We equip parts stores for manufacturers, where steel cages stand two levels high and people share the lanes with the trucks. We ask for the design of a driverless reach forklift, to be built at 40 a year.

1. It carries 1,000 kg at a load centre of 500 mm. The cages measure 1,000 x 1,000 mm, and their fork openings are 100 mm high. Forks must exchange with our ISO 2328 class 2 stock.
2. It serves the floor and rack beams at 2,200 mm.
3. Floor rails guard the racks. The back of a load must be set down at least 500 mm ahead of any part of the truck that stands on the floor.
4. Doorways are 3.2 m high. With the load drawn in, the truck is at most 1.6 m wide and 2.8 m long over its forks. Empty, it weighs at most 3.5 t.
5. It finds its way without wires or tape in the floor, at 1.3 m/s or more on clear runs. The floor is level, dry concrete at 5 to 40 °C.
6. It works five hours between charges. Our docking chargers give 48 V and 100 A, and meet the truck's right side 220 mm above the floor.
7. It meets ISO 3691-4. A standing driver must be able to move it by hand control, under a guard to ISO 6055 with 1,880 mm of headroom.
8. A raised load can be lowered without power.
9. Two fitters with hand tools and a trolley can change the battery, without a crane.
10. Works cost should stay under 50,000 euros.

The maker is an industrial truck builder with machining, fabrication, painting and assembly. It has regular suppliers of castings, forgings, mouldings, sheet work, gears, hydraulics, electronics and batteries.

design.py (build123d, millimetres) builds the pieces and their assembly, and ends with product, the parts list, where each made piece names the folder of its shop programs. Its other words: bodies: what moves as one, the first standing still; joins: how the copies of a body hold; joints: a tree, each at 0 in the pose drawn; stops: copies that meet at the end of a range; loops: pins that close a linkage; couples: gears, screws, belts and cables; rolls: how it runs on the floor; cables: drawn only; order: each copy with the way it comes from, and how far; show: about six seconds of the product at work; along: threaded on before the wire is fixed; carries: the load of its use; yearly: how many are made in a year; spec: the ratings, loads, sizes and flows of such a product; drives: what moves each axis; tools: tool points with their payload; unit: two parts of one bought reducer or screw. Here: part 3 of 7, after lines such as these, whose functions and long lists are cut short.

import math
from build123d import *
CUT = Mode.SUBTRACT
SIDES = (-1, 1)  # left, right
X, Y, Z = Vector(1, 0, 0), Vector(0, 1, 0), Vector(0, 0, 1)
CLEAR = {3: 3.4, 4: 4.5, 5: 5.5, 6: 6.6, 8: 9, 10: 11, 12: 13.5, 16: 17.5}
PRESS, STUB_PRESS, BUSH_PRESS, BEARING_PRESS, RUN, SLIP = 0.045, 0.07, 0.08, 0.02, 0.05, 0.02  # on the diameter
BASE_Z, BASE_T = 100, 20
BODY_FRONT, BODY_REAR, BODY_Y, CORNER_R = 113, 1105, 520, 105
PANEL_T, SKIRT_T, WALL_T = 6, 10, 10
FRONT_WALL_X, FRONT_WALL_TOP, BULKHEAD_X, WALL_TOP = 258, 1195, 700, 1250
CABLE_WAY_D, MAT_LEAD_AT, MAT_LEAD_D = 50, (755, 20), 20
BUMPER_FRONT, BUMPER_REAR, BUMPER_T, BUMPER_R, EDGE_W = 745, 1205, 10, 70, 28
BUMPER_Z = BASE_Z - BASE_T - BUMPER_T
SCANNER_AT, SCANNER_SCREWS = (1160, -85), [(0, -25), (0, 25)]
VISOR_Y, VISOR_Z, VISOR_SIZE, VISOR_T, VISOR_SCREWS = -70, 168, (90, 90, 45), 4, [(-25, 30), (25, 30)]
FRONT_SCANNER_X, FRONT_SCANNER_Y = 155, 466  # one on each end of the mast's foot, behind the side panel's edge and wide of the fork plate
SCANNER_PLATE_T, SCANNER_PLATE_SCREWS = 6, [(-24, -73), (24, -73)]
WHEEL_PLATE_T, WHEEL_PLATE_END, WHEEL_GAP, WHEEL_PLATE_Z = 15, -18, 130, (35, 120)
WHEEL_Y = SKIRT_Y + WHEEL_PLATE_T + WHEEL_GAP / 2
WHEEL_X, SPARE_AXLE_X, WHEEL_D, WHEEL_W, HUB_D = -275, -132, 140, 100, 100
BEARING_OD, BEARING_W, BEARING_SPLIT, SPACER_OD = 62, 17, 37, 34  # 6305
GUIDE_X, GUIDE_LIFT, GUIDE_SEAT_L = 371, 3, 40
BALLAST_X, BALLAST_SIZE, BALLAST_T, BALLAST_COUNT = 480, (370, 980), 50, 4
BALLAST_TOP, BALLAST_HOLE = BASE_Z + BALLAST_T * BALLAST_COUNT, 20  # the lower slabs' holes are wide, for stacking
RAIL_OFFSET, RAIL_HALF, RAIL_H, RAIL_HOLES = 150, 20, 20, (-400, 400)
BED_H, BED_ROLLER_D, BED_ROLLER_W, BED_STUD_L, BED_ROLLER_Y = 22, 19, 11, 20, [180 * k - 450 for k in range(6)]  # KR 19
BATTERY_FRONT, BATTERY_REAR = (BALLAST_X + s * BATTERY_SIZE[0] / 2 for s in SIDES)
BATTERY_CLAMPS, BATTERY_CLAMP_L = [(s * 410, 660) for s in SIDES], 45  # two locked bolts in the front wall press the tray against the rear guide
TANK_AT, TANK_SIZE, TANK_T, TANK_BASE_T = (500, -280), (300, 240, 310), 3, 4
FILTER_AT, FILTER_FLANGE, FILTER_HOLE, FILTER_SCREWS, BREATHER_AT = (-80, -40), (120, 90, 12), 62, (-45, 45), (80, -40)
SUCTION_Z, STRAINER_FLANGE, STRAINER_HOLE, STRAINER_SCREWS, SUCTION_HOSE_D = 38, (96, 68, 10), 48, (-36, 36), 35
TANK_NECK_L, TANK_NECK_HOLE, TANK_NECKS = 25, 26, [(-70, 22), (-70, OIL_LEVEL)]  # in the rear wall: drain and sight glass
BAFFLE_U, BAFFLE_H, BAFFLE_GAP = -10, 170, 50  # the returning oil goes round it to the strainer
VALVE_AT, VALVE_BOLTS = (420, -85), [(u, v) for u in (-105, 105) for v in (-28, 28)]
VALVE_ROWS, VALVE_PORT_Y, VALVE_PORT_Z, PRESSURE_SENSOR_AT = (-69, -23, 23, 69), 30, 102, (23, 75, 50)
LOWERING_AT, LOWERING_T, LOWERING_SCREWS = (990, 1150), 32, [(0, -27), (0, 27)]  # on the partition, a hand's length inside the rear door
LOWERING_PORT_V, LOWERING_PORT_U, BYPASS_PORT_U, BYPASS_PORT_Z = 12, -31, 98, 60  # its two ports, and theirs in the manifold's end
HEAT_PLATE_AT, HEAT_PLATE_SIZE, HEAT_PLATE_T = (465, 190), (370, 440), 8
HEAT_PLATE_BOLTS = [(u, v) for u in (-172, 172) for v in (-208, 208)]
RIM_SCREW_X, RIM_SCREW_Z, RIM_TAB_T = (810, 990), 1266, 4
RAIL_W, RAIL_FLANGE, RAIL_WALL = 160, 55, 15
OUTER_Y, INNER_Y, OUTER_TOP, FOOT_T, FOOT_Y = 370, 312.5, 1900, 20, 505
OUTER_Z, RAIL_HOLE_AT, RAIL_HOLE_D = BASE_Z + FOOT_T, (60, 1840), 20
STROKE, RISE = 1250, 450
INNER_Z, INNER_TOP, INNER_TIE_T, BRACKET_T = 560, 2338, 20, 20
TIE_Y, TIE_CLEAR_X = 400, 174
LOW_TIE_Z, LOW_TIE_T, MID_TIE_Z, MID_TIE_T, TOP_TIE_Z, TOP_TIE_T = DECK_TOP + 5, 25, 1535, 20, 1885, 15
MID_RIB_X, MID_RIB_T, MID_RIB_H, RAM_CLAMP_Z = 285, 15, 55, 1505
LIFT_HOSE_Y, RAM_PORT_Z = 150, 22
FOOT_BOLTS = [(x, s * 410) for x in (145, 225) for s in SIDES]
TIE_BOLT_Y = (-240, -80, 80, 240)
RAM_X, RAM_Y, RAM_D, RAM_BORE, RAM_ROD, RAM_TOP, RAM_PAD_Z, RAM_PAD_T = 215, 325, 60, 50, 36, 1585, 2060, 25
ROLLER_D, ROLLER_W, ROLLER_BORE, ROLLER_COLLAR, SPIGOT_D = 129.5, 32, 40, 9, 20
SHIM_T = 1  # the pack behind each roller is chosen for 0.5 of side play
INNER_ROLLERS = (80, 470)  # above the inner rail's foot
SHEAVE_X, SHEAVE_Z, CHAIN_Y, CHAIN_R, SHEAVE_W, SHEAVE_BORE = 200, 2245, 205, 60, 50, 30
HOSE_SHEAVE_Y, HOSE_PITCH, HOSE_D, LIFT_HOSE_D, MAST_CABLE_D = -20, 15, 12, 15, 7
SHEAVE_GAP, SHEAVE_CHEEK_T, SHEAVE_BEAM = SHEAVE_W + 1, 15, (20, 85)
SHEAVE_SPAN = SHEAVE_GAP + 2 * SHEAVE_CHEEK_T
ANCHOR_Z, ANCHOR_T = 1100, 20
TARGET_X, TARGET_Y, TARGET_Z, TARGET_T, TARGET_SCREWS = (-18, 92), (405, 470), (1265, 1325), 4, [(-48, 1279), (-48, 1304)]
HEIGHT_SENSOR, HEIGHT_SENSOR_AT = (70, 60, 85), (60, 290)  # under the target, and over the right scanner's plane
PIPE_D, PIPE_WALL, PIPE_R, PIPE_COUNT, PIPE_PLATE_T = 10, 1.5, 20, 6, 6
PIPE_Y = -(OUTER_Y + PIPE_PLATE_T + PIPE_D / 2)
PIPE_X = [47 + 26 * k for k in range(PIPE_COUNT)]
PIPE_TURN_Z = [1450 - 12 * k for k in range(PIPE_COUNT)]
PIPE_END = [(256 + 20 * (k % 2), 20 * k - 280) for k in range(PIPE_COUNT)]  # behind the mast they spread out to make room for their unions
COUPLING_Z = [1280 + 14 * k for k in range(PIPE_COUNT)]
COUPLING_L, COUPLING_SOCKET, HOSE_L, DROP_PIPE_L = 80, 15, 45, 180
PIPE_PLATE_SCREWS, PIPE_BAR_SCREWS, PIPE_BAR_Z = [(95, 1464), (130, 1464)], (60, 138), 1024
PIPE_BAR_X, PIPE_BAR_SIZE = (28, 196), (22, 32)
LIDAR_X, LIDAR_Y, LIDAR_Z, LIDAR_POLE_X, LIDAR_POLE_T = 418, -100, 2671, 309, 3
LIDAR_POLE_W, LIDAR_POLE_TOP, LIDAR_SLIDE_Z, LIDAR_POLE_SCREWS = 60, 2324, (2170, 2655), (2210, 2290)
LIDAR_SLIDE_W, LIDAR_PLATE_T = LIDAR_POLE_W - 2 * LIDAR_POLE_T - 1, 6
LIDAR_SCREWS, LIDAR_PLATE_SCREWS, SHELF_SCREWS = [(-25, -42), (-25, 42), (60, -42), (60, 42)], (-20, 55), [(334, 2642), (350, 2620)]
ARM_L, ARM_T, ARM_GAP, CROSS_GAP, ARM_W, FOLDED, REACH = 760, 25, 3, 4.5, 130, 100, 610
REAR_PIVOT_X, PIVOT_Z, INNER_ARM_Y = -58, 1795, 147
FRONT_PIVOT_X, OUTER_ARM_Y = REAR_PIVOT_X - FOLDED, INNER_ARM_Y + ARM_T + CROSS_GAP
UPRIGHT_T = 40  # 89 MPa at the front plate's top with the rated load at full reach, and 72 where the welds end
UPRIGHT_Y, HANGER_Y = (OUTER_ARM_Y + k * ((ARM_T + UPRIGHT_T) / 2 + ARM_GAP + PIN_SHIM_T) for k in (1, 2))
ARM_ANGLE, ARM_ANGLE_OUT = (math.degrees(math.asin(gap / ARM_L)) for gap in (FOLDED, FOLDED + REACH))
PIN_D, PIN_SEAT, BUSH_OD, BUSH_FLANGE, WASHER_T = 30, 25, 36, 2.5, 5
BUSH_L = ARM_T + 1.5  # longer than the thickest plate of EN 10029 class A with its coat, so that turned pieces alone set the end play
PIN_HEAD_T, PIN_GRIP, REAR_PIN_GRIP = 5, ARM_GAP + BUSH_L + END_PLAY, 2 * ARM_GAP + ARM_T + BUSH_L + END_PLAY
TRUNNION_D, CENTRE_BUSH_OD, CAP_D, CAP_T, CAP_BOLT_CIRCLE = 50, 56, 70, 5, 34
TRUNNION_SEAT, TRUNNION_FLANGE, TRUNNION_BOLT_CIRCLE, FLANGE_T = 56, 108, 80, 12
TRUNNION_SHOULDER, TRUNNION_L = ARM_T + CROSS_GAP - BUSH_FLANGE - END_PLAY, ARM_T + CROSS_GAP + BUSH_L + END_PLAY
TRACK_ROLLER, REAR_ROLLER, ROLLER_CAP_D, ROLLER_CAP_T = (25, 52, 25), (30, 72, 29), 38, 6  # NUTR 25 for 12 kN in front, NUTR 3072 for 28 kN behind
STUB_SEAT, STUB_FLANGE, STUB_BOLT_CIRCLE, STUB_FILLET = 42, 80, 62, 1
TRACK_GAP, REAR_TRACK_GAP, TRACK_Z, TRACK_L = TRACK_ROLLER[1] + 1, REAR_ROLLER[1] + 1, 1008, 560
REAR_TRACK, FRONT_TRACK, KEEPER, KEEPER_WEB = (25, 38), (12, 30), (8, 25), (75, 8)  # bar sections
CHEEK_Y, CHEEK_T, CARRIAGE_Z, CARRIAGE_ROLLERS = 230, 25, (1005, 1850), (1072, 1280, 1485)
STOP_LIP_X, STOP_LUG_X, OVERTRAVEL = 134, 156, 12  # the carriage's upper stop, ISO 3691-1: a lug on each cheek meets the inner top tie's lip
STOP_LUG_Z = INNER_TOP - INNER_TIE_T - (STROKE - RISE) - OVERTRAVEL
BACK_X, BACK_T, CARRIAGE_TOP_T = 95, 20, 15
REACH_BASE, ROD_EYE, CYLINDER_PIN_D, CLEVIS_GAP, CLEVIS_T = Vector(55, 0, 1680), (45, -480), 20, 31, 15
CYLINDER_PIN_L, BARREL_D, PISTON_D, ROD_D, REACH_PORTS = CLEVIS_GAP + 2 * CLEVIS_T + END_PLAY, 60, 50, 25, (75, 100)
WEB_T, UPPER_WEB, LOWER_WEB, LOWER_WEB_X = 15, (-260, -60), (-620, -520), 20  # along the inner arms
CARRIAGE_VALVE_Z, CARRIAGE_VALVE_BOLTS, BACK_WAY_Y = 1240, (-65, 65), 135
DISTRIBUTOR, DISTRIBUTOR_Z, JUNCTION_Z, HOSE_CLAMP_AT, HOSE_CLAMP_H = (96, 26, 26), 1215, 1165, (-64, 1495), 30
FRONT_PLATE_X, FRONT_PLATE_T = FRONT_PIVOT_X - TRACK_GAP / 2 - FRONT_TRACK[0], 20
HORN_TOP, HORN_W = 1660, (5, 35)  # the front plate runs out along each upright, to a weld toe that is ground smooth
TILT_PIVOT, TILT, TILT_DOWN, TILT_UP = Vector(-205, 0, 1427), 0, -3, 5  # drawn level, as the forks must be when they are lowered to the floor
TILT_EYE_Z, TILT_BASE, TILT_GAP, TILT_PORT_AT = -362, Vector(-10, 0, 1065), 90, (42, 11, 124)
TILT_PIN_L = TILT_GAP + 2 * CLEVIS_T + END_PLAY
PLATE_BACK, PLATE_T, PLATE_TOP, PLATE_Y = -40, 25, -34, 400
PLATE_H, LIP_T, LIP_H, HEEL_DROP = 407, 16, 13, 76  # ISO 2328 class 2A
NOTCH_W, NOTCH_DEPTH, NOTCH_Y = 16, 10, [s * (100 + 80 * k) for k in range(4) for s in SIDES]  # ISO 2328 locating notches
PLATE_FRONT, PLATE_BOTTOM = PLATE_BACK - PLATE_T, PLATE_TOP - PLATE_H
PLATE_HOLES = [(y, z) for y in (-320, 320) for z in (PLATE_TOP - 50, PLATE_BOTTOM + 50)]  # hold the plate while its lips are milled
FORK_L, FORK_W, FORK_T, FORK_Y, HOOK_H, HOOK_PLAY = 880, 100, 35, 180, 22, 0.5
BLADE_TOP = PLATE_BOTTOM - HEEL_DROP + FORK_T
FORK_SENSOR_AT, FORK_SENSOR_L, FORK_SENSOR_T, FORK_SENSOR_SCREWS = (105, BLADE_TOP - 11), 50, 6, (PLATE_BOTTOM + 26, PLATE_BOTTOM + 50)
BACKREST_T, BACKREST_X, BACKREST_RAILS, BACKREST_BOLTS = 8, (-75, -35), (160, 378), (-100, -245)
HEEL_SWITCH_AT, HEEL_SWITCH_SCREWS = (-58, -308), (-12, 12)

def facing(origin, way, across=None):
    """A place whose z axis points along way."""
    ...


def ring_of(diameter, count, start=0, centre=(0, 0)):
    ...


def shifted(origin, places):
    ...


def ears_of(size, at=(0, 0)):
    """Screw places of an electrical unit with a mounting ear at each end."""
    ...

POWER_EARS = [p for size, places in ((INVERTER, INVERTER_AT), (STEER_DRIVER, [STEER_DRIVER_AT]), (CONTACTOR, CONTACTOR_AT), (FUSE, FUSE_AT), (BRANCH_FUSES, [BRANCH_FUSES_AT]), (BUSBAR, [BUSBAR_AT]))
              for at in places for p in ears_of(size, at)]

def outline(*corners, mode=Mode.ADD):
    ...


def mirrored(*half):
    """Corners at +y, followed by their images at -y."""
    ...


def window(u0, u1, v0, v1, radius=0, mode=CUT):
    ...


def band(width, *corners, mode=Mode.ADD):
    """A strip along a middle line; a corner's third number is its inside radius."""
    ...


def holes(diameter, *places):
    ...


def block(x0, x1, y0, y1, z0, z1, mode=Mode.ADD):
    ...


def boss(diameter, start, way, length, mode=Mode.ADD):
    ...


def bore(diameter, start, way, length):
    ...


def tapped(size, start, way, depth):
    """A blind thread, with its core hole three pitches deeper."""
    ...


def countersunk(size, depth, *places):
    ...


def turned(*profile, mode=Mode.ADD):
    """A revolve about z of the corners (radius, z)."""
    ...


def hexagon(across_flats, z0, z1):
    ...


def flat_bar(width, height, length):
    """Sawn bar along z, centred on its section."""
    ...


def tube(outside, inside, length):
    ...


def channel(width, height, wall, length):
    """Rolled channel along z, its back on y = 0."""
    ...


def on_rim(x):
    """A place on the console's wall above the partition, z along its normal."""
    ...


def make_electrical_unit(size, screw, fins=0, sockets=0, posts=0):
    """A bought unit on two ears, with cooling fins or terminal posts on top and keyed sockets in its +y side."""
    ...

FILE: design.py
def make_tank_shell():
    """The front, the left and the rear wall; z = 0 is the tank's floor."""
    (length, width, height), t = TANK_SIZE, TANK_T
    x, y = (length - t) / 2, (t - width) / 2
    with BuildPart() as part:
        with BuildSketch():
            band(t, (-x, width / 2 - t), (-x, y, t), (x, y, t), (x, width / 2 - t))
        extrude(amount=height - t)
        bore(STRAINER_HOLE, (length / 2, 0, SUCTION_Z), -X, t)
        for v, z in TANK_NECKS:
            bore(TANK_NECK_HOLE, (length / 2, v, z), -X, t)
    return part.part


def tank_plate(width, height):
    """It stands on z = 0, across y."""
    with BuildPart() as part:
        with BuildSketch(Plane.XZ):
            window(-width / 2, width / 2, 0, height, mode=Mode.ADD)
        extrude(amount=TANK_T / 2, both=True)
    return part.part


def make_tank_side():
    return tank_plate(TANK_SIZE[0], TANK_SIZE[2] - TANK_T)


def make_tank_baffle():
    return tank_plate(TANK_SIZE[1] - 2 * TANK_T - BAFFLE_GAP, BAFFLE_H)


def make_tank_lid():
    x, y = TANK_SIZE[0] / 2, TANK_SIZE[1] / 2
    with BuildPart() as part:
        with BuildSketch():
            outline((-x, y), (-x, -y, 2 * TANK_T), (x, -y, 2 * TANK_T), (x, y))
            holes(FILTER_HOLE, FILTER_AT)
            holes(TANK_NECK_HOLE, BREATHER_AT)
        extrude(amount=-TANK_T)
    return part.part


def tank_flange(size, hole, screws):
    """The tank's sheet closes its screw holes."""
    with BuildPart() as part:
        with BuildSketch():
            RectangleRounded(*size[:2], 20)
            holes(hole, (0, 0))
            holes(6, *[(u, 0) for u in screws])
        extrude(amount=size[2])
    return part.part


def make_filter_flange():
    return tank_flange(FILTER_FLANGE, FILTER_HOLE, FILTER_SCREWS)


def make_strainer_flange():
    return tank_flange(STRAINER_FLANGE, STRAINER_HOLE, STRAINER_SCREWS)


def make_tank_neck():
    return tube(30, 24, TANK_NECK_L)


def make_breather_cap():
    with BuildPart() as part:
        turned((8, 11), (12, 11), (12, 25), (24, 25), (24, 50, 6), (0, 50), (0, 42), (8, 42))
    return part.part


def make_tank_fitting(nose_d, nose_l):
    """A sight glass, or a drain valve with its hose tail."""
    with BuildPart() as part:
        boss(24, (0, 0, 0), -Z, 12)
        hexagon(30, 0, 8)
        boss(nose_d, (0, 0, 8), Z, nose_l)
    return part.part


def filter_ears(screws, radius):
    with BuildSketch() as ears:
        SlotCenterToCenter(screws[1] - screws[0], 24)
        Circle(radius)
        holes(CLEAR[6], *[(u, 0) for u in screws])
    return ears.sketch


def make_return_filter():
    """Its bowl ends under the lowest oil level."""
    with BuildPart() as part:
        extrude(filter_ears(FILTER_SCREWS, 38), 7)
        turned((0, -200), (30, -200), (30, 7), (36, 7), (36, 55, 12), (0, 55))
        boss(26, (0, 0, 28), Y, 52)
    return part.part


def make_suction_strainer():
    """It is drawn out of the tank by its flange; the hose's tail is left off"""
    with BuildPart() as part:
        extrude(filter_ears(STRAINER_SCREWS, 31), 7)
        turned((0, -140), (22, -140, 3), (22, 7), (19, 7), (19, 14), (12.5, 14), (12.5, -130), (0, -130))
    return part.part


def make_lowering_valve():
    """It lets the lift gallery into the tank gallery, and lowers a stranded load without power."""
    with BuildPart() as part:
        with BuildSketch():
            Rectangle(50, 72)
            holes(CLEAR[6], *LOWERING_SCREWS)
        extrude(amount=LOWERING_T)
        turned((0, LOWERING_T), (8, LOWERING_T), (8, 50), (19, 50), (19, 66, 4), (0, 66))
        for s in SIDES:
            boss(17, (LOWERING_PORT_U, s * LOWERING_PORT_V, LOWERING_T / 2), X, 6)
    return part.part


def make_valve_block():
    """A manifold of cartridge valves. Its pairs of ports, from the front: A and B of the carriage's spool; two drains into the tank gallery;
    two outlets of the one lift gallery; T and P; in its end, the lift and the tank gallery for hand lowering. Its solenoids: carriage A, carriage B, lower and lift."""
    with BuildPart() as part:
        with BuildSketch():
            Rectangle(235, 80)
            holes(CLEAR[8], *VALVE_BOLTS)
        extrude(amount=12)
        block(-92, 92, -40, 40, 12, 90)
        for x in VALVE_ROWS:
            boss(38, (x, 0, 90), Z, 55)  # solenoid
            boss(18, (x, 0, 145), Z, 12)
            for s in SIDES:
                boss(17, (x, s * VALVE_PORT_Y, 90), Z, VALVE_PORT_Z - 90)
        boss(22, PRESSURE_SENSOR_AT, -Y, 35)  # in the lift gallery
        for s in SIDES:
            boss(17, (BYPASS_PORT_U, s * LOWERING_PORT_V, BYPASS_PORT_Z), -X, 6)
    return part.part


def make_heat_plate():
    with BuildPart() as part:
        with BuildSketch():
            RectangleRounded(*HEAT_PLATE_SIZE, 10)
            holes(CLEAR[6], *HEAT_PLATE_BOLTS)
            holes(6, *POWER_EARS)
        extrude(amount=HEAT_PLATE_T)
    return part.part


# Mast

def outer_rail(side, screw, places):
    with BuildPart() as part:
        add(channel(RAIL_W, RAIL_FLANGE, RAIL_WALL, OUTER_TOP - OUTER_Z))
        for d, (x, z) in [(RAIL_HOLE_D, RAIL_HOLE_AT), *[(screw, place) for place in places]]:
            bore(d, (side * (RAIL_W / 2 - x), 0, z - OUTER_Z), Y, RAIL_WALL)
    return part.part


def make_outer_rail():
    return outer_rail(1, 4, [(HEIGHT_SENSOR_AT[0], HEIGHT_SENSOR_AT[1] + u) for u, _ in ears_of(HEIGHT_SENSOR)])


def make_piped_outer_rail():
    return outer_rail(-1, 6, PIPE_PLATE_SCREWS + [(x, PIPE_BAR_Z) for x in PIPE_BAR_SCREWS])


def make_inner_rail():
    with BuildPart() as part:
        add(channel(RAIL_W, RAIL_FLANGE, RAIL_WALL, INNER_TOP - INNER_Z))
        for z in INNER_ROLLERS:
            bore(SPIGOT_D, (0, 0, z), Y, RAIL_WALL)
    return part.part


def ram_holes(diameter):
    holes(diameter, *[(RAM_X, s * RAM_Y) for s in SIDES])


def make_mast_foot():
    inside = OUTER_Y - RAIL_FLANGE
    with BuildPart() as part:
        with BuildSketch():
            outline(*mirrored((TIE_CLEAR_X, inside, 4), (0, inside), (0, OUTER_Y + 15), (BODY_FRONT, 435, 10), (BODY_FRONT, FOOT_Y, 8), (FRONT_WALL_X - 10, FOOT_Y, 8)))
            holes(CLEAR[16], *FOOT_BOLTS)
            holes(6, *[(FRONT_SCANNER_X - v, s * FRONT_SCANNER_Y + u) for s in SIDES for u, v in SCANNER_PLATE_SCREWS])
            ram_holes(25)
        extrude(amount=FOOT_T)
    return part.part


def make_mast_low_tie():  # level with the deck, which takes its pull
    inside = OUTER_Y - RAIL_FLANGE
    with BuildPart() as part:
        with BuildSketch():
            outline(*mirrored((TIE_CLEAR_X, inside, 4), (RAIL_W, inside), (RAIL_W, OUTER_Y), (192, OUTER_Y), (207, TIE_Y - 15, 10), (FRONT_WALL_X, TIE_Y - 15)))
            ram_holes(RAM_D + 6)  # clear of the barrels, which the foot and the middle tie locate
            holes(30, *[(RAM_X, s * LIFT_HOSE_Y) for s in SIDES])  # lift hoses
        extrude(amount=LOW_TIE_T)
        for y in TIE_BOLT_Y:
            tapped(12, (FRONT_WALL_X, y, LOW_TIE_T / 2), -X, 24)
    return part.part


def make_mast_mid_tie():
    inside = OUTER_Y - RAIL_FLANGE
    with BuildPart() as part:
        with BuildSketch():
            outline(*mirrored((TIE_CLEAR_X, inside, 4), (RAIL_W, inside), (RAIL_W, OUTER_Y), (80, OUTER_Y), (80, TIE_Y - 10, 8), (305, TIE_Y - 10, 15), (345, 280, 40)))
            ram_holes(RAM_D + 1)
            holes(CLEAR[16], *[(SHEAVE_X + CHAIN_R, s * CHAIN_Y) for s in SIDES])
            window(SHEAVE_X + CHAIN_R - 25, SHEAVE_X + CHAIN_R + 25, HOSE_SHEAVE_Y - 35, HOSE_SHEAVE_Y + 35, 15)  # hoses
        extrude(amount=MID_TIE_T)
    return part.part


def make_tie_cheek():
    """With the rib it frames the middle tie from below, and takes the chains' pull past the cylinder's hole to the rail's web."""
    rear, low = MID_RIB_X + MID_RIB_T, MID_TIE_Z - MID_RIB_H
    with BuildPart() as part:
        with BuildSketch(Plane.XZ):
            outline((50, low), (rear, low), (rear, MID_TIE_Z), (80, MID_TIE_Z))
            holes(10, (RAM_X, RAM_CLAMP_Z))
        extrude(amount=MID_RIB_T / 2, both=True)
    return part.part


def make_tie_rib():
    return flat_bar(MID_RIB_T, MID_RIB_H, 2 * OUTER_Y)


def make_height_sensor():
    """x points up, at the target."""
    length, _, height = HEIGHT_SENSOR
    with BuildPart() as part:
        add(make_electrical_unit(HEIGHT_SENSOR, 4, sockets=1))
        boss(24, (length / 2, 0, height - 18), X, 4)  # lens
    return part.part


def make_mast_top_tie():
    with BuildPart() as part:
        with BuildSketch():
            outline(*mirrored((290, OUTER_Y, 25), (44, OUTER_Y), (44, TIE_Y, 10), (300, TIE_Y, 50), (385, 250, 50)))
        extrude(amount=TOP_TIE_T)
    return part.part


def make_inner_low_tie():
    return flat_bar(12, 120, 2 * (INNER_Y - 12.5))


def make_inner_top_tie():
    """Its lip reaches between the rails, and stops the carriage while the top rollers' centres are still 41 mm inside them."""
    with BuildPart() as part:
        with BuildSketch():
            outline(*mirrored((STOP_LIP_X, CHEEK_Y + CHEEK_T), (RAIL_W, CHEEK_Y + CHEEK_T), (RAIL_W, INNER_Y), (256, INNER_Y, 10)))
        extrude(amount=INNER_TIE_T)
    return part.part


def make_ram_bracket():
    top = INNER_TOP - INNER_TIE_T
    with BuildPart() as part:
        with BuildSketch(Plane.XZ):
            window(RAIL_W, 252, RAM_PAD_Z + RAM_PAD_T, top, mode=Mode.ADD)
            holes(20, (SHEAVE_X, SHEAVE_Z))  # in line with the sheave's pin
        extrude(amount=BRACKET_T / 2, both=True)
    return part.part


def make_sheave_cheek():
    """Each sheave runs between two, which stand on the beam and hang from the top tie."""
    foot, top = RAM_PAD_Z + RAM_PAD_T + SHEAVE_BEAM[1], INNER_TOP - INNER_TIE_T
    with BuildPart() as part:
        with BuildSketch(Plane.XZ):
            outline((RAIL_W + 4, top), (RAIL_W + 4, foot, 15), (SHEAVE_X + 36, foot, 15), (252, top))
            holes(SHEAVE_BORE, (SHEAVE_X, SHEAVE_Z))
        extrude(amount=SHEAVE_CHEEK_T / 2, both=True)
    return part.part


def make_sheave_beam():
    return flat_bar(*SHEAVE_BEAM, 2 * (INNER_Y - BRACKET_T))


def make_ram_pad():
    with BuildPart() as part:
        with BuildSketch():
            window(-42, 40, -36, 36, 8, Mode.ADD)
            holes(CLEAR[12], (0, 0))
        extrude(amount=RAM_PAD_T)
    return part.part


def make_roller_stub():
    """A collar that is welded on z = 0, a spigot below it and the bearing's seat above."""
    spigot, seat, top = (SPIGOT_D - 0.2) / 2, (ROLLER_BORE + SLIP) / 2, ROLLER_COLLAR + SHIM_T + ROLLER_W - 2
    with BuildPart() as part:
        turned((0, -10), (spigot - 1, -10), (spigot, -9), (spigot, 0), (27, 0), (27, ROLLER_COLLAR), (seat, ROLLER_COLLAR), (seat, top - 1), (seat - 1, top), (0, top))
    return part.part

def headed_pin(diameter, length):
    """Its head lies under z = 0; a washer and a bolt close the other end."""
    r, head = (diameter - RUN) / 2, diameter / 2 + 4
    with BuildPart() as part:
        turned((0, -PIN_HEAD_T), (head, -PIN_HEAD_T), (head, 0), (r, 0), (r, length - 1), (r - 1, length), (0, length))
        tapped(10, (0, 0, length), -Z, 22)
    return part.part


def make_sheave_pin():
    """Shorter than the span of its cheeks, so that its bolt draws it tight."""
    return headed_pin(SHEAVE_BORE, SHEAVE_SPAN - 1.5)


def make_mast_roller():
    with BuildPart() as part:
        turned((ROLLER_BORE / 2, 0), (30, 0), (30, 2), (50, 2), (50, 0), (ROLLER_D / 2, 0, 3), (ROLLER_D / 2, ROLLER_W, 4), (50, ROLLER_W), (50, ROLLER_W - 2), (ROLLER_BORE / 2, ROLLER_W - 2))
    return part.part


def make_sheave_race():
    with BuildPart() as part:
        turned(*mirrored((SHEAVE_BORE / 2, SHEAVE_W / 2), (22, SHEAVE_W / 2), (22, 4), (25, 4)))
    return part.part


def make_sheave():
    root, flange = CHAIN_R - 7, CHAIN_R + 6
    with BuildPart() as part:
        turned(*mirrored((25.1, 4.1), (22.05, 4.1), (22.05, 17), (flange, 17), (flange, 14), (root, 13)))
    return part.part


def make_hose_pulley():
    """A groove for each hose and one for the cable; the top tie, 5 mm above the rim, keeps them in."""
    hose, lead, side, rim = HOSE_D / 2 + 0.3, MAST_CABLE_D / 2 + 0.3, SHEAVE_W / 2 - 0.5, CHAIN_R + 8
    with BuildPart() as part:
        turned(*mirrored((25.1, 4.1), (22.05, 4.1), (22.05, side), (rim, side), (rim, HOSE_PITCH + hose), (CHAIN_R - hose, HOSE_PITCH + hose, 6), (CHAIN_R - hose, HOSE_PITCH - hose, 6),
                         (rim, HOSE_PITCH - hose), (rim, lead), (CHAIN_R - lead, lead, 3.5)))
    return part.part


def make_chain_anchor():
    with BuildPart() as part:
        boss(16, (0, 0, -45), Z, 115)
        block(-10, 10, -14, 14, 70, 108)
        block(-10, 10, -8, 8, 84, 108, CUT)
        boss(6, (0, -14, 98), Y, 28)
    return part.part


RAM_L, RAM_BASE, PISTON_L = RAM_TOP - OUTER_Z, 40, 60


def make_lift_ram():
    gland = RAM_BASE + PISTON_L + STROKE
    with BuildPart() as part:
        turned((0, -15), (12, -15), (12, 0), (RAM_D / 2, 0), (RAM_D / 2, RAM_L - 6), (RAM_D / 2 - 4, RAM_L), (RAM_ROD / 2 + 0.03, RAM_L), (RAM_ROD / 2 + 0.03, gland),
               (RAM_BORE / 2, gland), (RAM_BORE / 2, RAM_BASE), (0, RAM_BASE))
        bore(18, (0, RAM_D / 2, RAM_PORT_Z), -Y, 20)  # a flush port, into which the hose-burst valve is screwed once the cylinder stands
    return part.part


def make_lift_rod():
    foot, top = RAM_BASE + RISE, RAM_PAD_Z - OUTER_Z
    with BuildPart() as part:
        turned((0, foot), (RAM_BORE / 2 - 0.03, foot), (RAM_BORE / 2 - 0.03, foot + PISTON_L), (RAM_ROD / 2, foot + PISTON_L), (RAM_ROD / 2, top), (0, top))
        bore(12, (0, 0, top), -Z, 26)
    return part.part


def make_pipe_plate():
    with BuildPart() as part:
        with BuildSketch(Plane.XZ):
            window(38, 202, 1372, 1475, 4, Mode.ADD)
            holes(CLEAR[6], *PIPE_PLATE_SCREWS)
        extrude(amount=PIPE_PLATE_T)
    return part.part


def pipe_legs(k):
    """The upright, the rearward and the inward leg of pipe k, to their corners."""
    return PIPE_TURN_Z[k] - COUPLING_Z[k] + COUPLING_SOCKET, PIPE_END[k][0] - PIPE_X[k], PIPE_END[k][1] - PIPE_Y


def make_pipe(k):
    (up, back, inward), r = pipe_legs(k), PIPE_R
    with BuildPart() as part:
        with BuildLine():
            Line((0, 0, 0), (0, 0, up - r))
            TangentArc((0, 0, up - r), (r, 0, up), tangent=Z)
            Line((r, 0, up), (back - r, 0, up))
            TangentArc((back - r, 0, up), (back, r, up), tangent=X)
            Line((back, r, up), (back, inward, up))
        with BuildSketch():
            Circle(PIPE_D / 2)
            Circle(PIPE_D / 2 - PIPE_WALL, mode=CUT)
        sweep()
    return part.part


def make_drop_pipe():
    return tube(PIPE_D, PIPE_D - 2 * PIPE_WALL, DROP_PIPE_L)


def make_pipe_bar():
    depth, height = PIPE_BAR_SIZE
    with BuildPart() as part:
        block(*PIPE_BAR_X, -depth / 2, depth / 2, -height / 2, height / 2)
        for x in PIPE_X:
            bore(PIPE_D + 0.1, (x, 0, -height / 2), Z, height)
        for x in PIPE_BAR_SCREWS:
            bore(CLEAR[6], (x, -depth / 2, 0), Y, depth)
    return part.part


def make_hose_coupling():
    """A DIN 2353 cutting-ring union at z = 0 and a swaged ferrule below it."""
    with BuildPart() as part:
        hexagon(17, -14, 0)
        hexagon(17, -32, -20)
        boss(13, (0, 0, 0), -Z, 42)
        boss(18, (0, 0, -40), -Z, COUPLING_L - 40)
        bore(PIPE_D, (0, 0, 0), -Z, COUPLING_SOCKET)
        bore(15, (0, 0, -COUPLING_L), Z, 30)
        Hole(3.5)
    return part.part


def make_short_hose():
    return tube(15, 7, HOSE_L + 60)


def pole_channel(width, depth, z0, z1, slots):
    """A bent channel with its web on x = 0 and slots through both flanges."""
    t = LIDAR_POLE_T
    with BuildPart() as part:
        with BuildSketch(Plane.XY.offset(z0)):
            band(t, *mirrored((depth, (width - t) / 2), (t / 2, (width - t) / 2, t)))
        extrude(amount=z1 - z0)
        with BuildSketch(Plane.XZ):
            with Locations(*[(depth / 2 + 3, z) for z in slots]):
                SlotOverall(62, 22, rotation=90)
        extrude(amount=width, both=True, mode=CUT)
    return part.part


def make_lidar_pole():
    with BuildPart() as part:
        add(pole_channel(LIDAR_POLE_W, 64, OUTER_TOP, LIDAR_POLE_TOP, [2125]))
        with BuildSketch(Plane.YZ):
            with Locations(*[(0, z) for z in LIDAR_POLE_SCREWS]):
                SlotOverall(40, CLEAR[6], rotation=90)
        extrude(amount=LIDAR_POLE_T, mode=CUT)
    return part.part


def make_lidar_slide():
    with BuildPart() as part:
        add(pole_channel(LIDAR_SLIDE_W, 50, *LIDAR_SLIDE_Z, [2350, 2570]))
        for z in LIDAR_POLE_SCREWS:
            bore(CLEAR[6], (0, 0, z), X, LIDAR_POLE_T)
        for x, z in SHELF_SCREWS:
            bore(CLEAR[5], (x - LIDAR_POLE_X - LIDAR_POLE_T, -LIDAR_SLIDE_W / 2, z), Y, LIDAR_SLIDE_W)
    return part.part


def make_lidar_shelf():
    t, half = LIDAR_POLE_T, (LIDAR_SLIDE_W + LIDAR_POLE_T) / 2
    with BuildPart() as part:
        with BuildSketch(Plane.YZ.offset(LIDAR_POLE_X - LIDAR_X - 4)):
            band(t, (-half, -57), (-half, -t / 2, t), (half, -t / 2, t), (half, -57))
        extrude(amount=195)
        for u in LIDAR_PLATE_SCREWS:
            bore(CLEAR[6], (u, 0, 0), -Z, t)
        for x, z in SHELF_SCREWS:
            bore(CLEAR[5], (x - LIDAR_X, -half - t, z - LIDAR_Z + LIDAR_PLATE_T), Y, 2 * (half + t))
    return part.part


def make_lidar_plate():
    with BuildPart() as part:
        with BuildSketch():
            window(-55, 92, -55, 55, 8, Mode.ADD)
            holes(CLEAR[5], *LIDAR_SCREWS)
        extrude(amount=LIDAR_PLATE_T)
        countersunk(6, LIDAR_PLATE_T, *[(u, 0, LIDAR_PLATE_T) for u in LIDAR_PLATE_SCREWS])
    return part.part


def make_lidar_body():
    with BuildPart() as part:
        with BuildSketch(Plane.XZ):
            outline((-47, 0), (86, 0), (86, 14, 4), (47, 48, 10), (47, 74, 4), (-47, 74, 4))
        extrude(amount=52, both=True)
        boss(16, (-47, 0, 58), -X, 22)
        for u, v in LIDAR_SCREWS:
            bore(5, (u, v, 0), Z, 10)
    return part.part


def make_lidar_head():
    with BuildPart() as part:
        turned((0, 74), (46, 74), (46, 92, 5), (33, 101), (12, 101), (12, 141), (34, 141), (34, 150, 3), (0, 150))
    return part.part


def make_lidar_window():
    return tube(62, 58, 40)


# Reach carriage

def make_carriage_cheek():
    (bottom, top), front = CARRIAGE_Z, REAR_PIVOT_X - REAR_TRACK_GAP / 2 - KEEPER[0]
    with BuildPart() as part:
        with BuildSketch(Plane.XZ):
            stop_lug = [(130, STOP_LUG_Z - 90), (STOP_LUG_X, STOP_LUG_Z - 45, 10), (STOP_LUG_X, STOP_LUG_Z, 2), (130, STOP_LUG_Z, 3)]
            outline((front, bottom), (130, bottom, 8), *stop_lug, (130, top, 8), (-25, top, 8), (-25, 1680, 80), (front, TRACK_Z + TRACK_L, 40))
            holes(SPIGOT_D, *[(RAIL_W / 2, z) for z in CARRIAGE_ROLLERS])
            holes(6, *TARGET_SCREWS)
        extrude(amount=CHEEK_T / 2, both=True)
    return part.part


def make_height_target():
    """It reaches round the right rail; the height sensor's beam meets its underside."""
    t, (front, rear), (low, top), foot = TARGET_T, TARGET_X, TARGET_Z, CHEEK_Y + CHEEK_T
    with BuildPart() as part:
        with BuildSketch(Plane.XY.offset(low)):
            band(t, (front - 44, foot + t / 2), (front, foot + t / 2, t), (front, TARGET_Y[1]))
        extrude(amount=top - 2 * t - low)
        with BuildSketch(Plane.XZ.offset(-TARGET_Y[1])):
            band(t, (front, low), (front, top - t / 2, t), (rear, top - t / 2))
        extrude(amount=TARGET_Y[1] - TARGET_Y[0])
        for x, z in TARGET_SCREWS:
            bore(CLEAR[6], (x, foot, z), Y, t)
    return part.part


def make_upper_back_plate():
    with BuildPart() as part:
        with BuildSketch(Plane.YZ):
            window(-CHEEK_Y, CHEEK_Y, 1620, CARRIAGE_Z[1] - CARRIAGE_TOP_T, mode=Mode.ADD)
        extrude(amount=BACK_T)
    return part.part


def make_lower_back_plate():
    with BuildPart() as part:
        with BuildSketch(Plane.YZ):
            window(-CHEEK_Y, CHEEK_Y, ANCHOR_Z + ANCHOR_T, 1310, mode=Mode.ADD)
            holes(8, *[(y, CARRIAGE_VALVE_Z) for y in CARRIAGE_VALVE_BOLTS])
            holes(4, *ears_of(DISTRIBUTOR, (0, JUNCTION_Z)))
            holes(CABLE_WAY_D, *[(s * BACK_WAY_Y, CARRIAGE_VALVE_Z) for s in SIDES])  # hoses and cable
        extrude(amount=BACK_T)
    return part.part


def make_carriage_top():
    return flat_bar(140, CARRIAGE_TOP_T, 2 * CHEEK_Y)


def make_anchor_plate():
    with BuildPart() as part:
        with BuildSketch():
            outline(*mirrored((50, CHEEK_Y), (RAIL_W - 2, CHEEK_Y, 10)))
            holes(CLEAR[16], *[(SHEAVE_X - CHAIN_R, s * CHAIN_Y) for s in SIDES])
        extrude(amount=ANCHOR_T)
    return part.part


def make_pivot_lug(hole):
    reach = BACK_X - REAR_PIVOT_X
    with BuildPart() as part:
        with BuildSketch(Plane.XZ):
            outline((-34, -34, 33), (reach, -110), (reach, CARRIAGE_Z[1] - CARRIAGE_TOP_T - PIVOT_Z), (30, CARRIAGE_Z[1] - CARRIAGE_TOP_T - PIVOT_Z), (-34, 34, 30))
            holes(hole, (0, 0))
        extrude(amount=ARM_T / 2, both=True)
    return part.part


def make_cylinder_lug():
    with BuildPart() as part:
        with BuildSketch(Plane.XZ):
            outline((-26, -20, 18), (BACK_X - REACH_BASE.X, -45), (BACK_X - REACH_BASE.X, 45), (-26, 20, 18))
            holes(CYLINDER_PIN_D, (0, 0))
        extrude(amount=CLEVIS_T / 2, both=True)
    return part.part


def make_track_bar(section):
    return flat_bar(*section, TRACK_L)


def make_carriage_valve():
    with BuildPart() as part:
        with BuildSketch():
            Rectangle(160, 110)
            holes(CLEAR[8], *[(y, 0) for y in CARRIAGE_VALVE_BOLTS])
        extrude(amount=30)
        block(-50, 50, -55, 55, 30, 41)
        for u in (-30, 30):
            boss(34, (u, -55, 21), -Y, 50)  # solenoids
    return part.part


def arm_outline(centre_hole, foot_r):
    """An arm hangs from its top pivot along -z."""
    edge = [(32, 35, 32), (ARM_W / 2, 150 - ARM_L / 2, 400), (ARM_W / 2, -150 - ARM_L / 2, 400), (foot_r - 2, -ARM_L - foot_r, foot_r - 3)]
    outline(*edge, *[(-u, v, radius) for u, v, radius in reversed(edge)])
    holes(BUSH_OD, (0, 0))
    holes(centre_hole, (0, -ARM_L / 2))
    holes(STUB_SEAT, (0, -ARM_L))


def make_inner_arm():
    with BuildPart() as part:
        with BuildSketch(Plane.XZ):
            arm_outline(TRUNNION_SEAT, 36)
            holes(10, *ring_of(TRUNNION_BOLT_CIRCLE, 6, 30, (0, -ARM_L / 2)))
        extrude(amount=ARM_T / 2, both=True)
    return part.part


def make_outer_arm():
    with BuildPart() as part:
        with BuildSketch(Plane.XZ):
            arm_outline(CENTRE_BUSH_OD, 44)
            holes(8, *ring_of(STUB_BOLT_CIRCLE, 6, 0, (0, -ARM_L)))
        extrude(amount=ARM_T / 2, both=True)
    return part.part


def make_arm_web(span):
    with BuildPart() as part:
        with BuildSketch(Plane.YZ):
            window(ARM_T / 2 - INNER_ARM_Y, INNER_ARM_Y - ARM_T / 2, *span, mode=Mode.ADD)
        extrude(amount=WEB_T)
    return part.part


def make_rod_lug():
    (x, z), seat = ROD_EYE, LOWER_WEB_X + WEB_T
    with BuildPart() as part:
        with BuildSketch(Plane.XZ):
            outline((seat, LOWER_WEB[0] + 10), (seat + 15, LOWER_WEB[0] + 10), (x + 27, z + 26, 24), (x - 25, z + 26, 24), (LOWER_WEB_X, LOWER_WEB[1]), (seat, LOWER_WEB[1]))
            holes(CYLINDER_PIN_D, ROD_EYE)
        extrude(amount=CLEVIS_T / 2, both=True)
    return part.part


def flanged_bush(bore_d, outside):
    """Its flange lies on the arm's face, z = 0. The bore is turned over size by what it closes when pressed in."""
    inner, outer, top = (bore_d + 0.75 * BUSH_PRESS) / 2, (outside + BUSH_PRESS) / 2, BUSH_L
    with BuildPart() as part:
        turned((inner + 0.5, -BUSH_FLANGE), (outside / 2 + 5, -BUSH_FLANGE), (outside / 2 + 5, 0), (outer, 0), (outer, top - 0.8), (outer - 0.8, top), (inner + 0.5, top), (inner, top - 0.5), (inner, 0.5 - BUSH_FLANGE))
    return part.part


def make_pivot_bush():
    return flanged_bush(PIN_D, BUSH_OD)


def make_centre_bush():
    return flanged_bush(TRUNNION_D, CENTRE_BUSH_OD)


def grease_way(head, outlet, radius):
    """From an M6 nipple in the head along the axis, and out into the bush."""
    bore(6, (0, 0, head), Z, 8)
    bore(5, (0, 0, head), Z, outlet + 3 - head)
    bore(3, (0, 0, outlet), X, radius)


def make_grease_nipple():
    with BuildPart() as part:
        hexagon(7, 0, 3)
        turned((0, -5.5), (3, -5.5), (3, 3), (2.2, 5), (3.2, 8), (2, 10), (0, 10))
    return part.part


def make_pivot_pin(grip, lug_t):
    """Its shoulder bears on the lug at z = 0; the journal is grip long."""
    face, journal, seat, top = -grip - PIN_HEAD_T, (PIN_D - RUN) / 2, (PIN_SEAT - SLIP) / 2, lug_t - 1
    with BuildPart() as part:
        turned((0, face), (21, face), (22, face + 1), (22, -grip), (journal, -grip), (journal, -0.5), (journal - 0.5, 0), (seat, 0), (seat, top - 1), (seat - 1, top), (0, top))
        tapped(10, (0, 0, top), -Z, 22)
        grease_way(face, -ARM_GAP - ARM_T / 2, journal)
    return part.part


def trunnion_blank():
    flange, seat, journal, top = TRUNNION_FLANGE / 2, (TRUNNION_SEAT + PRESS) / 2, (TRUNNION_D - RUN) / 2, TRUNNION_L
    with BuildPart() as part:
        turned((0, -FLANGE_T), (flange, -FLANGE_T), (flange, 0), (seat, 0), (seat, TRUNNION_SHOULDER - 0.5), (seat - 0.5, TRUNNION_SHOULDER), (journal, TRUNNION_SHOULDER),
               (journal, top - 1), (journal - 1, top), (0, top))
    return part.part


def make_trunnion():
    """The bolted flange takes the tilting moment of the outer arm; the centre bush runs between the shoulder and the cap."""
    with BuildPart() as part:
        add(trunnion_blank())
        countersunk(10, FLANGE_T, *[facing((u, v, -FLANGE_T), -Z) for u, v in ring_of(TRUNNION_BOLT_CIRCLE, 6, 30)])
        for u, v in ring_of(CAP_BOLT_CIRCLE, 6):
            tapped(5, (u, v, TRUNNION_L), -Z, 10)
        grease_way(-FLANGE_T, ARM_T + 15, TRUNNION_D / 2)
    return part.part


def make_centre_cap():
    with BuildPart() as part:
        turned((0, 0), (CAP_D / 2, 0), (CAP_D / 2, CAP_T - 1.5), (CAP_D / 2 - 1.5, CAP_T), (0, CAP_T))
        countersunk(5, CAP_T, *[(u, v, CAP_T) for u, v in ring_of(CAP_BOLT_CIRCLE, 6)])
    return part.part


def roller_seat(roller, press):
    """The corners of a track stub from its seat in the arm to its end."""
    seat, journal, shoulder = (STUB_SEAT + press) / 2, (roller[0] - SLIP) / 2, ARM_T + ARM_GAP
    top = shoulder + roller[2] - 0.5
    return [(seat, 0), (seat, shoulder - 1.5), (seat - 1.5, shoulder), (journal, shoulder, STUB_FILLET), (journal, top - 1), (journal - 1, top), (0, top)]


def make_track_stub():
    corners = roller_seat(TRACK_ROLLER, STUB_PRESS)
    with BuildPart() as part:
        turned((0, -2.5), (24, -2.5), (24, 0), *corners)
        tapped(8, (0, 0, corners[-1][1]), -Z, 16)
    return part.part


def make_rear_track_stub():
    """The bolted flange takes the roller's tilting moment."""
    corners = roller_seat(REAR_ROLLER, PRESS)
    with BuildPart() as part:
        turned((0, -FLANGE_T), (STUB_FLANGE / 2, -FLANGE_T), (STUB_FLANGE / 2, 0), *corners)
        tapped(8, (0, 0, corners[-1][1]), -Z, 16)
        for u, v in ring_of(STUB_BOLT_CIRCLE, 6):
            bore(CLEAR[8], (u, v, 0), -Z, FLANGE_T)
    return part.part


def make_roller_cap():
    with BuildPart() as part:
        boss(ROLLER_CAP_D, (0, 0, 0), Z, ROLLER_CAP_T)
        countersunk(8, ROLLER_CAP_T, (0, 0, ROLLER_CAP_T))
    return part.part


def make_track_roller(size):
    inside, outside, width = size
    with BuildPart() as part:
        turned((inside / 2, 0, 1.2), (outside / 2, 0, 1.5), (outside / 2, width, 1.5), (inside / 2, width, 1.2))
    return part.part


def make_cylinder_pin():
    return headed_pin(CYLINDER_PIN_D, CYLINDER_PIN_L)


def make_tilt_pin():
    return headed_pin(CYLINDER_PIN_D, TILT_PIN_L)


def inner_arm_place(angle):
    return Pos(REAR_PIVOT_X, 0, PIVOT_Z) * Rot(0, angle, 0)


def rod_eye(angle):
    return (inner_arm_place(angle) * Pos(ROD_EYE[0], 0, ROD_EYE[1])).position


REACH_CLOSED, REACH_FLOOR = (rod_eye(ARM_ANGLE) - REACH_BASE).length, 70
REACH_STROKE = round((rod_eye(ARM_ANGLE_OUT) - REACH_BASE).length - REACH_CLOSED, 1)


def cylinder_eye(z, gap=CLEVIS_GAP):
    boss(44, (0, 0.5 - gap / 2, z), Y, gap - 1)
    bore(CYLINDER_PIN_D, (0, -gap / 2, z), Y, gap)


def cylinder_barrel(start, floor, stroke):
    """Along z from the base eye; the piston is 25 long, and so is the gland."""
    gland, rod = floor + 25 + stroke, ROD_D / 2 + 0.03
    turned((0, 14), (14, 14), (14, start - 4), (BARREL_D / 2, start), (BARREL_D / 2, gland + 25), (rod, gland + 25), (rod, gland), (PISTON_D / 2, gland), (PISTON_D / 2, floor), (0, floor))


def make_piston_rod(foot, eye):
    piston = PISTON_D / 2 - 0.03
    with BuildPart() as part:
        turned((0, foot), (piston, foot), (piston, foot + 25), (ROD_D / 2, foot + 25), (ROD_D / 2, eye - 14), (0, eye - 14))
        cylinder_eye(eye)
    return part.part


def make_reach_cylinder():
    """Both ports lie near the base eye, where the barrel hardly moves; a tube leads from one of them to the gland."""
    with BuildPart() as part:
        cylinder_barrel(56, REACH_FLOOR, REACH_STROKE)
        cylinder_eye(0)
        for z in REACH_PORTS:
            boss(18, (0, 26, z), Y, 20)
        boss(10, (0, 33, REACH_PORTS[1]), Z, REACH_STROKE + 5)
    return part.part


# Front frame and fork carriage

def make_front_upright():
    with BuildPart() as part:
        with BuildSketch(Plane.XZ):
            outline((-216, TRACK_Z, 8), (-176, TRACK_Z, 8), (-162, 1400, 300), (-146, 1540, 300), (-138, 1740, 30), (FRONT_PIVOT_X + 38, 1757, 10), (FRONT_PIVOT_X + 38, PIVOT_Z + 38, 12),
                    (FRONT_PIVOT_X - 38, PIVOT_Z + 38, 12), (-220, HORN_TOP + 15, 300), (-220, 1550, 300), (-237, 1450, 60), (-237, 1380, 200))
            holes(PIN_SEAT, (FRONT_PIVOT_X, PIVOT_Z), (TILT_PIVOT.X, TILT_PIVOT.Z))
        extrude(amount=UPRIGHT_T / 2, both=True)
    return part.part


def make_front_plate():
    half = UPRIGHT_Y - UPRIGHT_T / 2
    edge = [(half, TRACK_Z + 12), (half, HORN_TOP), (half - HORN_W[0], HORN_TOP), (half - HORN_W[1], TRACK_Z + TRACK_L, 80)]
    with BuildPart() as part:
        with BuildSketch(Plane.YZ):
            outline(*edge, *[(-u, *rest) for u, *rest in reversed(edge)])
            for s in SIDES:
                window(s * 140, s * (half + 20), TILT_PIVOT.Z - 40, TILT_PIVOT.Z + 40, 12)
            window(-80, 80, 1270, 1470, 30)
            window(-TILT_GAP / 2, TILT_GAP / 2, TRACK_Z - 20, TILT_BASE.Z + 55, 12)  # the tilt cylinder passes here
            holes(4, *ears_of(DISTRIBUTOR, (0, DISTRIBUTOR_Z)))
            holes(6, HOSE_CLAMP_AT)
        extrude(amount=-FRONT_PLATE_T)
    return part.part


def make_tilt_cheek():
    foot = FRONT_PLATE_X - TILT_BASE.X
    with BuildPart() as part:
        with BuildSketch(Plane.XZ):
            outline((foot, -40), (26, -24, 22), (26, 24, 22), (foot, 40))
            holes(CYLINDER_PIN_D, (0, 0))
        extrude(amount=CLEVIS_T / 2, both=True)
    return part.part


def make_hose_clamp():
    with BuildPart() as part:
        block(-18, 18, -15, 15, 0, HOSE_CLAMP_H)
        for s in SIDES:
            bore(HOSE_D, (s * 10, -15, HOSE_CLAMP_H / 2), Y, 30)
        Hole(CLEAR[6] / 2)
    return part.part


def tilt_eye(tilt):
    return (Pos(TILT_PIVOT) * Rot(0, tilt, 0) * Pos(0, 0, TILT_EYE_Z)).position


TILT_LENGTH, TILT_FLOOR = (tilt_eye(TILT) - TILT_BASE).length, 36
TILT_IN, TILT_OUT = (round((tilt_eye(tilt) - TILT_BASE).length - TILT_LENGTH, 1) for tilt in (TILT_DOWN, TILT_UP))


def make_tilt_cylinder():
    """Pinned at both ends, it holds the forks against the load and against a push from below; its ends are the stops of the tilt."""
    u, v, z = TILT_PORT_AT
    with BuildPart() as part:
        cylinder_barrel(26, TILT_FLOOR, TILT_OUT - TILT_IN)
        cylinder_eye(0, TILT_GAP)
        block(26, u, -2 * v, 2 * v, z - 34, z + 10)  # the load-holding valves
        for s in SIDES:
            bore(HOSE_D, (u, s * v, z), -X, 6)
    return part.part


def make_fork_plate():
    with BuildPart() as part:
        with BuildSketch(Plane.YZ.offset(PLATE_FRONT)):
            window(-PLATE_Y, PLATE_Y, PLATE_BOTTOM, PLATE_TOP, mode=Mode.ADD)
            for y0, y1 in ((-365, -275), (-195, 195), (275, 365)):
                window(y0, y1, PLATE_TOP - 235, PLATE_TOP - 100, 25)
            for y in NOTCH_Y:
                window(y - NOTCH_W / 2, y + NOTCH_W / 2, PLATE_TOP - NOTCH_DEPTH, PLATE_TOP + 5, 1)
            holes(CLEAR[6], *PLATE_HOLES)
            holes(6, *[(s * FORK_SENSOR_AT[0], z) for s in SIDES for z in FORK_SENSOR_SCREWS])
        extrude(amount=PLATE_T)
        for z in (PLATE_TOP - LIP_H, PLATE_BOTTOM):  # the lips that the forks hook on, ISO 2328 class 2
            block(PLATE_FRONT + LIP_T, PLATE_BACK, -PLATE_Y, PLATE_Y, z, z + LIP_H, CUT)
        for s in SIDES:
            for z in BACKREST_BOLTS:
                tapped(12, (PLATE_BACK - PLATE_T / 2, s * PLATE_Y, z), Y * -s, 22)
    return part.part


def make_fork_hanger():
    with BuildPart() as part:
        with BuildSketch(Plane.XZ):
            outline((-32, 32, 31), (32, 32, 31), (32, -40, 80), (-15, -380, 15), (PLATE_BACK, -400), (PLATE_BACK, -62), (-32, -52))
            holes(BUSH_OD, (0, 0))
        extrude(amount=ARM_T / 2, both=True)
    return part.part


def make_fork():
    face, under, hook, lip = PLATE_FRONT - FORK_T, BLADE_TOP - FORK_T, PLATE_BACK + 4, PLATE_FRONT + LIP_T + 0.3
    tip = face - FORK_L
    with BuildPart() as part:
        with BuildSketch(Plane.XZ):
            outline((tip, BLADE_TOP, 3), (face, BLADE_TOP, 15), (face, PLATE_TOP + HOOK_H, 12), (hook, PLATE_TOP + HOOK_H, 8), (hook, PLATE_TOP - LIP_H + 1), (lip, PLATE_TOP - LIP_H + 1),
                    (lip, PLATE_TOP), (PLATE_FRONT, PLATE_TOP), (PLATE_FRONT, PLATE_BOTTOM - HOOK_PLAY), (lip, PLATE_BOTTOM - HOOK_PLAY), (lip, PLATE_BOTTOM + LIP_H - 1), (hook, PLATE_BOTTOM + LIP_H - 1),
                    (hook, PLATE_BOTTOM - HOOK_H, 8), (PLATE_FRONT, PLATE_BOTTOM - HOOK_H - 6), (PLATE_FRONT, under, 42), (tip + 420, under), (tip, BLADE_TOP - 22, 3))
        extrude(amount=FORK_W / 2, both=True)
        with BuildSketch(Plane.XY.offset(under)):
            for s in SIDES:
                outline((tip, s * 28), (tip + 70, s * FORK_W / 2), (tip, s * FORK_W / 2))
        extrude(amount=FORK_T, mode=CUT)
        bore(20, (PLATE_FRONT + LIP_T / 2, 0, PLATE_TOP), Z, HOOK_H)
    return part.part


def make_fork_lock_pin():
    r, tip = NOTCH_W / 2 - 0.5, 2 - HOOK_H - NOTCH_DEPTH
    with BuildPart() as part:
        turned((0, tip), (r - 1, tip), (r, tip + 1), (r, 2 - HOOK_H), (10, 2 - HOOK_H), (10, 8), (6, 8), (6, 14), (13, 16), (13, 28, 4), (0, 28))
        hexagon(22, 0, 8)
    return part.part


def make_fork_sensor_plate():
    """It hangs under the fork plate, between the forks, which slide off without touching it."""
    with BuildPart() as part:
        with BuildSketch(Plane.YZ):
            window(-15, 15, FORK_SENSOR_AT[1] - 14, FORK_SENSOR_SCREWS[1] + 10, 4, Mode.ADD)
            holes(18, (0, FORK_SENSOR_AT[1]))
            holes(CLEAR[6], *[(0, z) for z in FORK_SENSOR_SCREWS])
        extrude(amount=-FORK_SENSOR_T)
    return part.part


def make_fork_sensor():
    """It looks along the blade, under the load, to 600 mm past the tip."""
    with BuildPart() as part:
        boss(18, (0, 0, -FORK_SENSOR_L), Z, FORK_SENSOR_L + 10)
        hexagon(24, 0, 4)
    return part.part


def make_backrest_side():
    front, rear = BACKREST_X
    top = BACKREST_RAILS[1] + BACKREST_T
    with BuildPart() as part:
        with BuildSketch(Plane.XZ):
            outline((front - 5, -385, 8), (-12, -385, 8), (-12, 30, 100), (rear, BACKREST_RAILS[0] - 20, 100), (rear, top), (front, top), (front - 5, 0))
            holes(CLEAR[12], *[(PLATE_BACK - PLATE_T / 2, z) for z in BACKREST_BOLTS])
            holes(4, *shifted(HEEL_SWITCH_AT, [(u, 0) for u in HEEL_SWITCH_SCREWS]))
        extrude(amount=BACKREST_T / 2, both=True)
    return part.part


def make_backrest_rail():
    return flat_bar(BACKREST_X[1] - BACKREST_X[0], BACKREST_T, 2 * PLATE_Y)


def make_backrest_bar():
    return flat_bar(30, 6, BACKREST_RAILS[1] - BACKREST_RAILS[0] - BACKREST_T)


def make_heel_switch():
    with BuildPart() as part:
        with BuildSketch():
            RectangleRounded(54, 42, 4)
            holes(CLEAR[4], *[(u, 0) for u in HEEL_SWITCH_SCREWS])
        extrude(amount=18)
        boss(10, (-10, 21, 9), Y, 14)
    return part.part


# Places that several pieces share

def across(x, y, z):
    """A left and a right place, z pointing outward."""
    return [facing((x, s * y, z), Y * s) for s in SIDES]


def inward(x, y, z):
    return [facing((x, s * y, z), Y * -s) for s in SIDES]


def opposed(x, y, z):
    """Two channels with their backs at -y and +y, opening toward each other."""
    return [Pos(x, -y, z), Pos(x, y, z) * Rot(0, 0, 180)]


def upright_pair(x, y):
    return [Pos(x, s * y, TRACK_Z) for s in SIDES]


def on(place, points, z=0, flip=False):
    return [place * Pos(u, v, z) * Rot(180 * flip, 0, 0) for u, v in points]


def along(places, z, flip=False):
    return [place * Pos(0, 0, z) * Rot(180 * flip, 0, 0) for place in places]


def placed(piece, places):
    return [place * piece for place in places]


HERE = Location()
load_wheels = across(WHEEL_X, WHEEL_Y, WHEEL_D / 2)
guide_roller = Pos(GUIDE_X, -WHEEL_Y, BASE_Z + GUIDE_LIFT + WHEEL_W / 2)
wheels = [*load_wheels, guide_roller]
wheel_bearings = [wheel * Pos(0, 0, z) for wheel in wheels for z in (-WHEEL_W / 2, WHEEL_W / 2 - BEARING_W)]
axle_flags = along(load_wheels, WHEEL_GAP / 2 + WHEEL_PLATE_T)
ballast = Pos(BALLAST_X, 0, BALLAST_TOP)
battery_rails = [ballast * Pos(s * RAIL_OFFSET, 0, 0) * Rot(0, 0, 90 - 90 * s) for s in SIDES]
bed_rollers = [rail * facing((RAIL_HALF, y, BED_H - BED_ROLLER_D / 2), X) for rail in battery_rails for y in BED_ROLLER_Y]
battery_clamps = [facing((BATTERY_FRONT - BATTERY_CLAMP_L, y, z), -X) for y, z in BATTERY_CLAMPS]
front_scanners = [Pos(FRONT_SCANNER_X, s * FRONT_SCANNER_Y, OUTER_Z + SCANNER_PLATE_T) * Rot(0, 0, 90) for s in SIDES]
scanners = [Pos(*SCANNER_AT, BUMPER_Z + BUMPER_T), *front_scanners]
visor = Pos(BODY_REAR + SKIRT_T, VISOR_Y, VISOR_Z)
rim_screws = [on_rim(x) for x in RIM_SCREW_X]
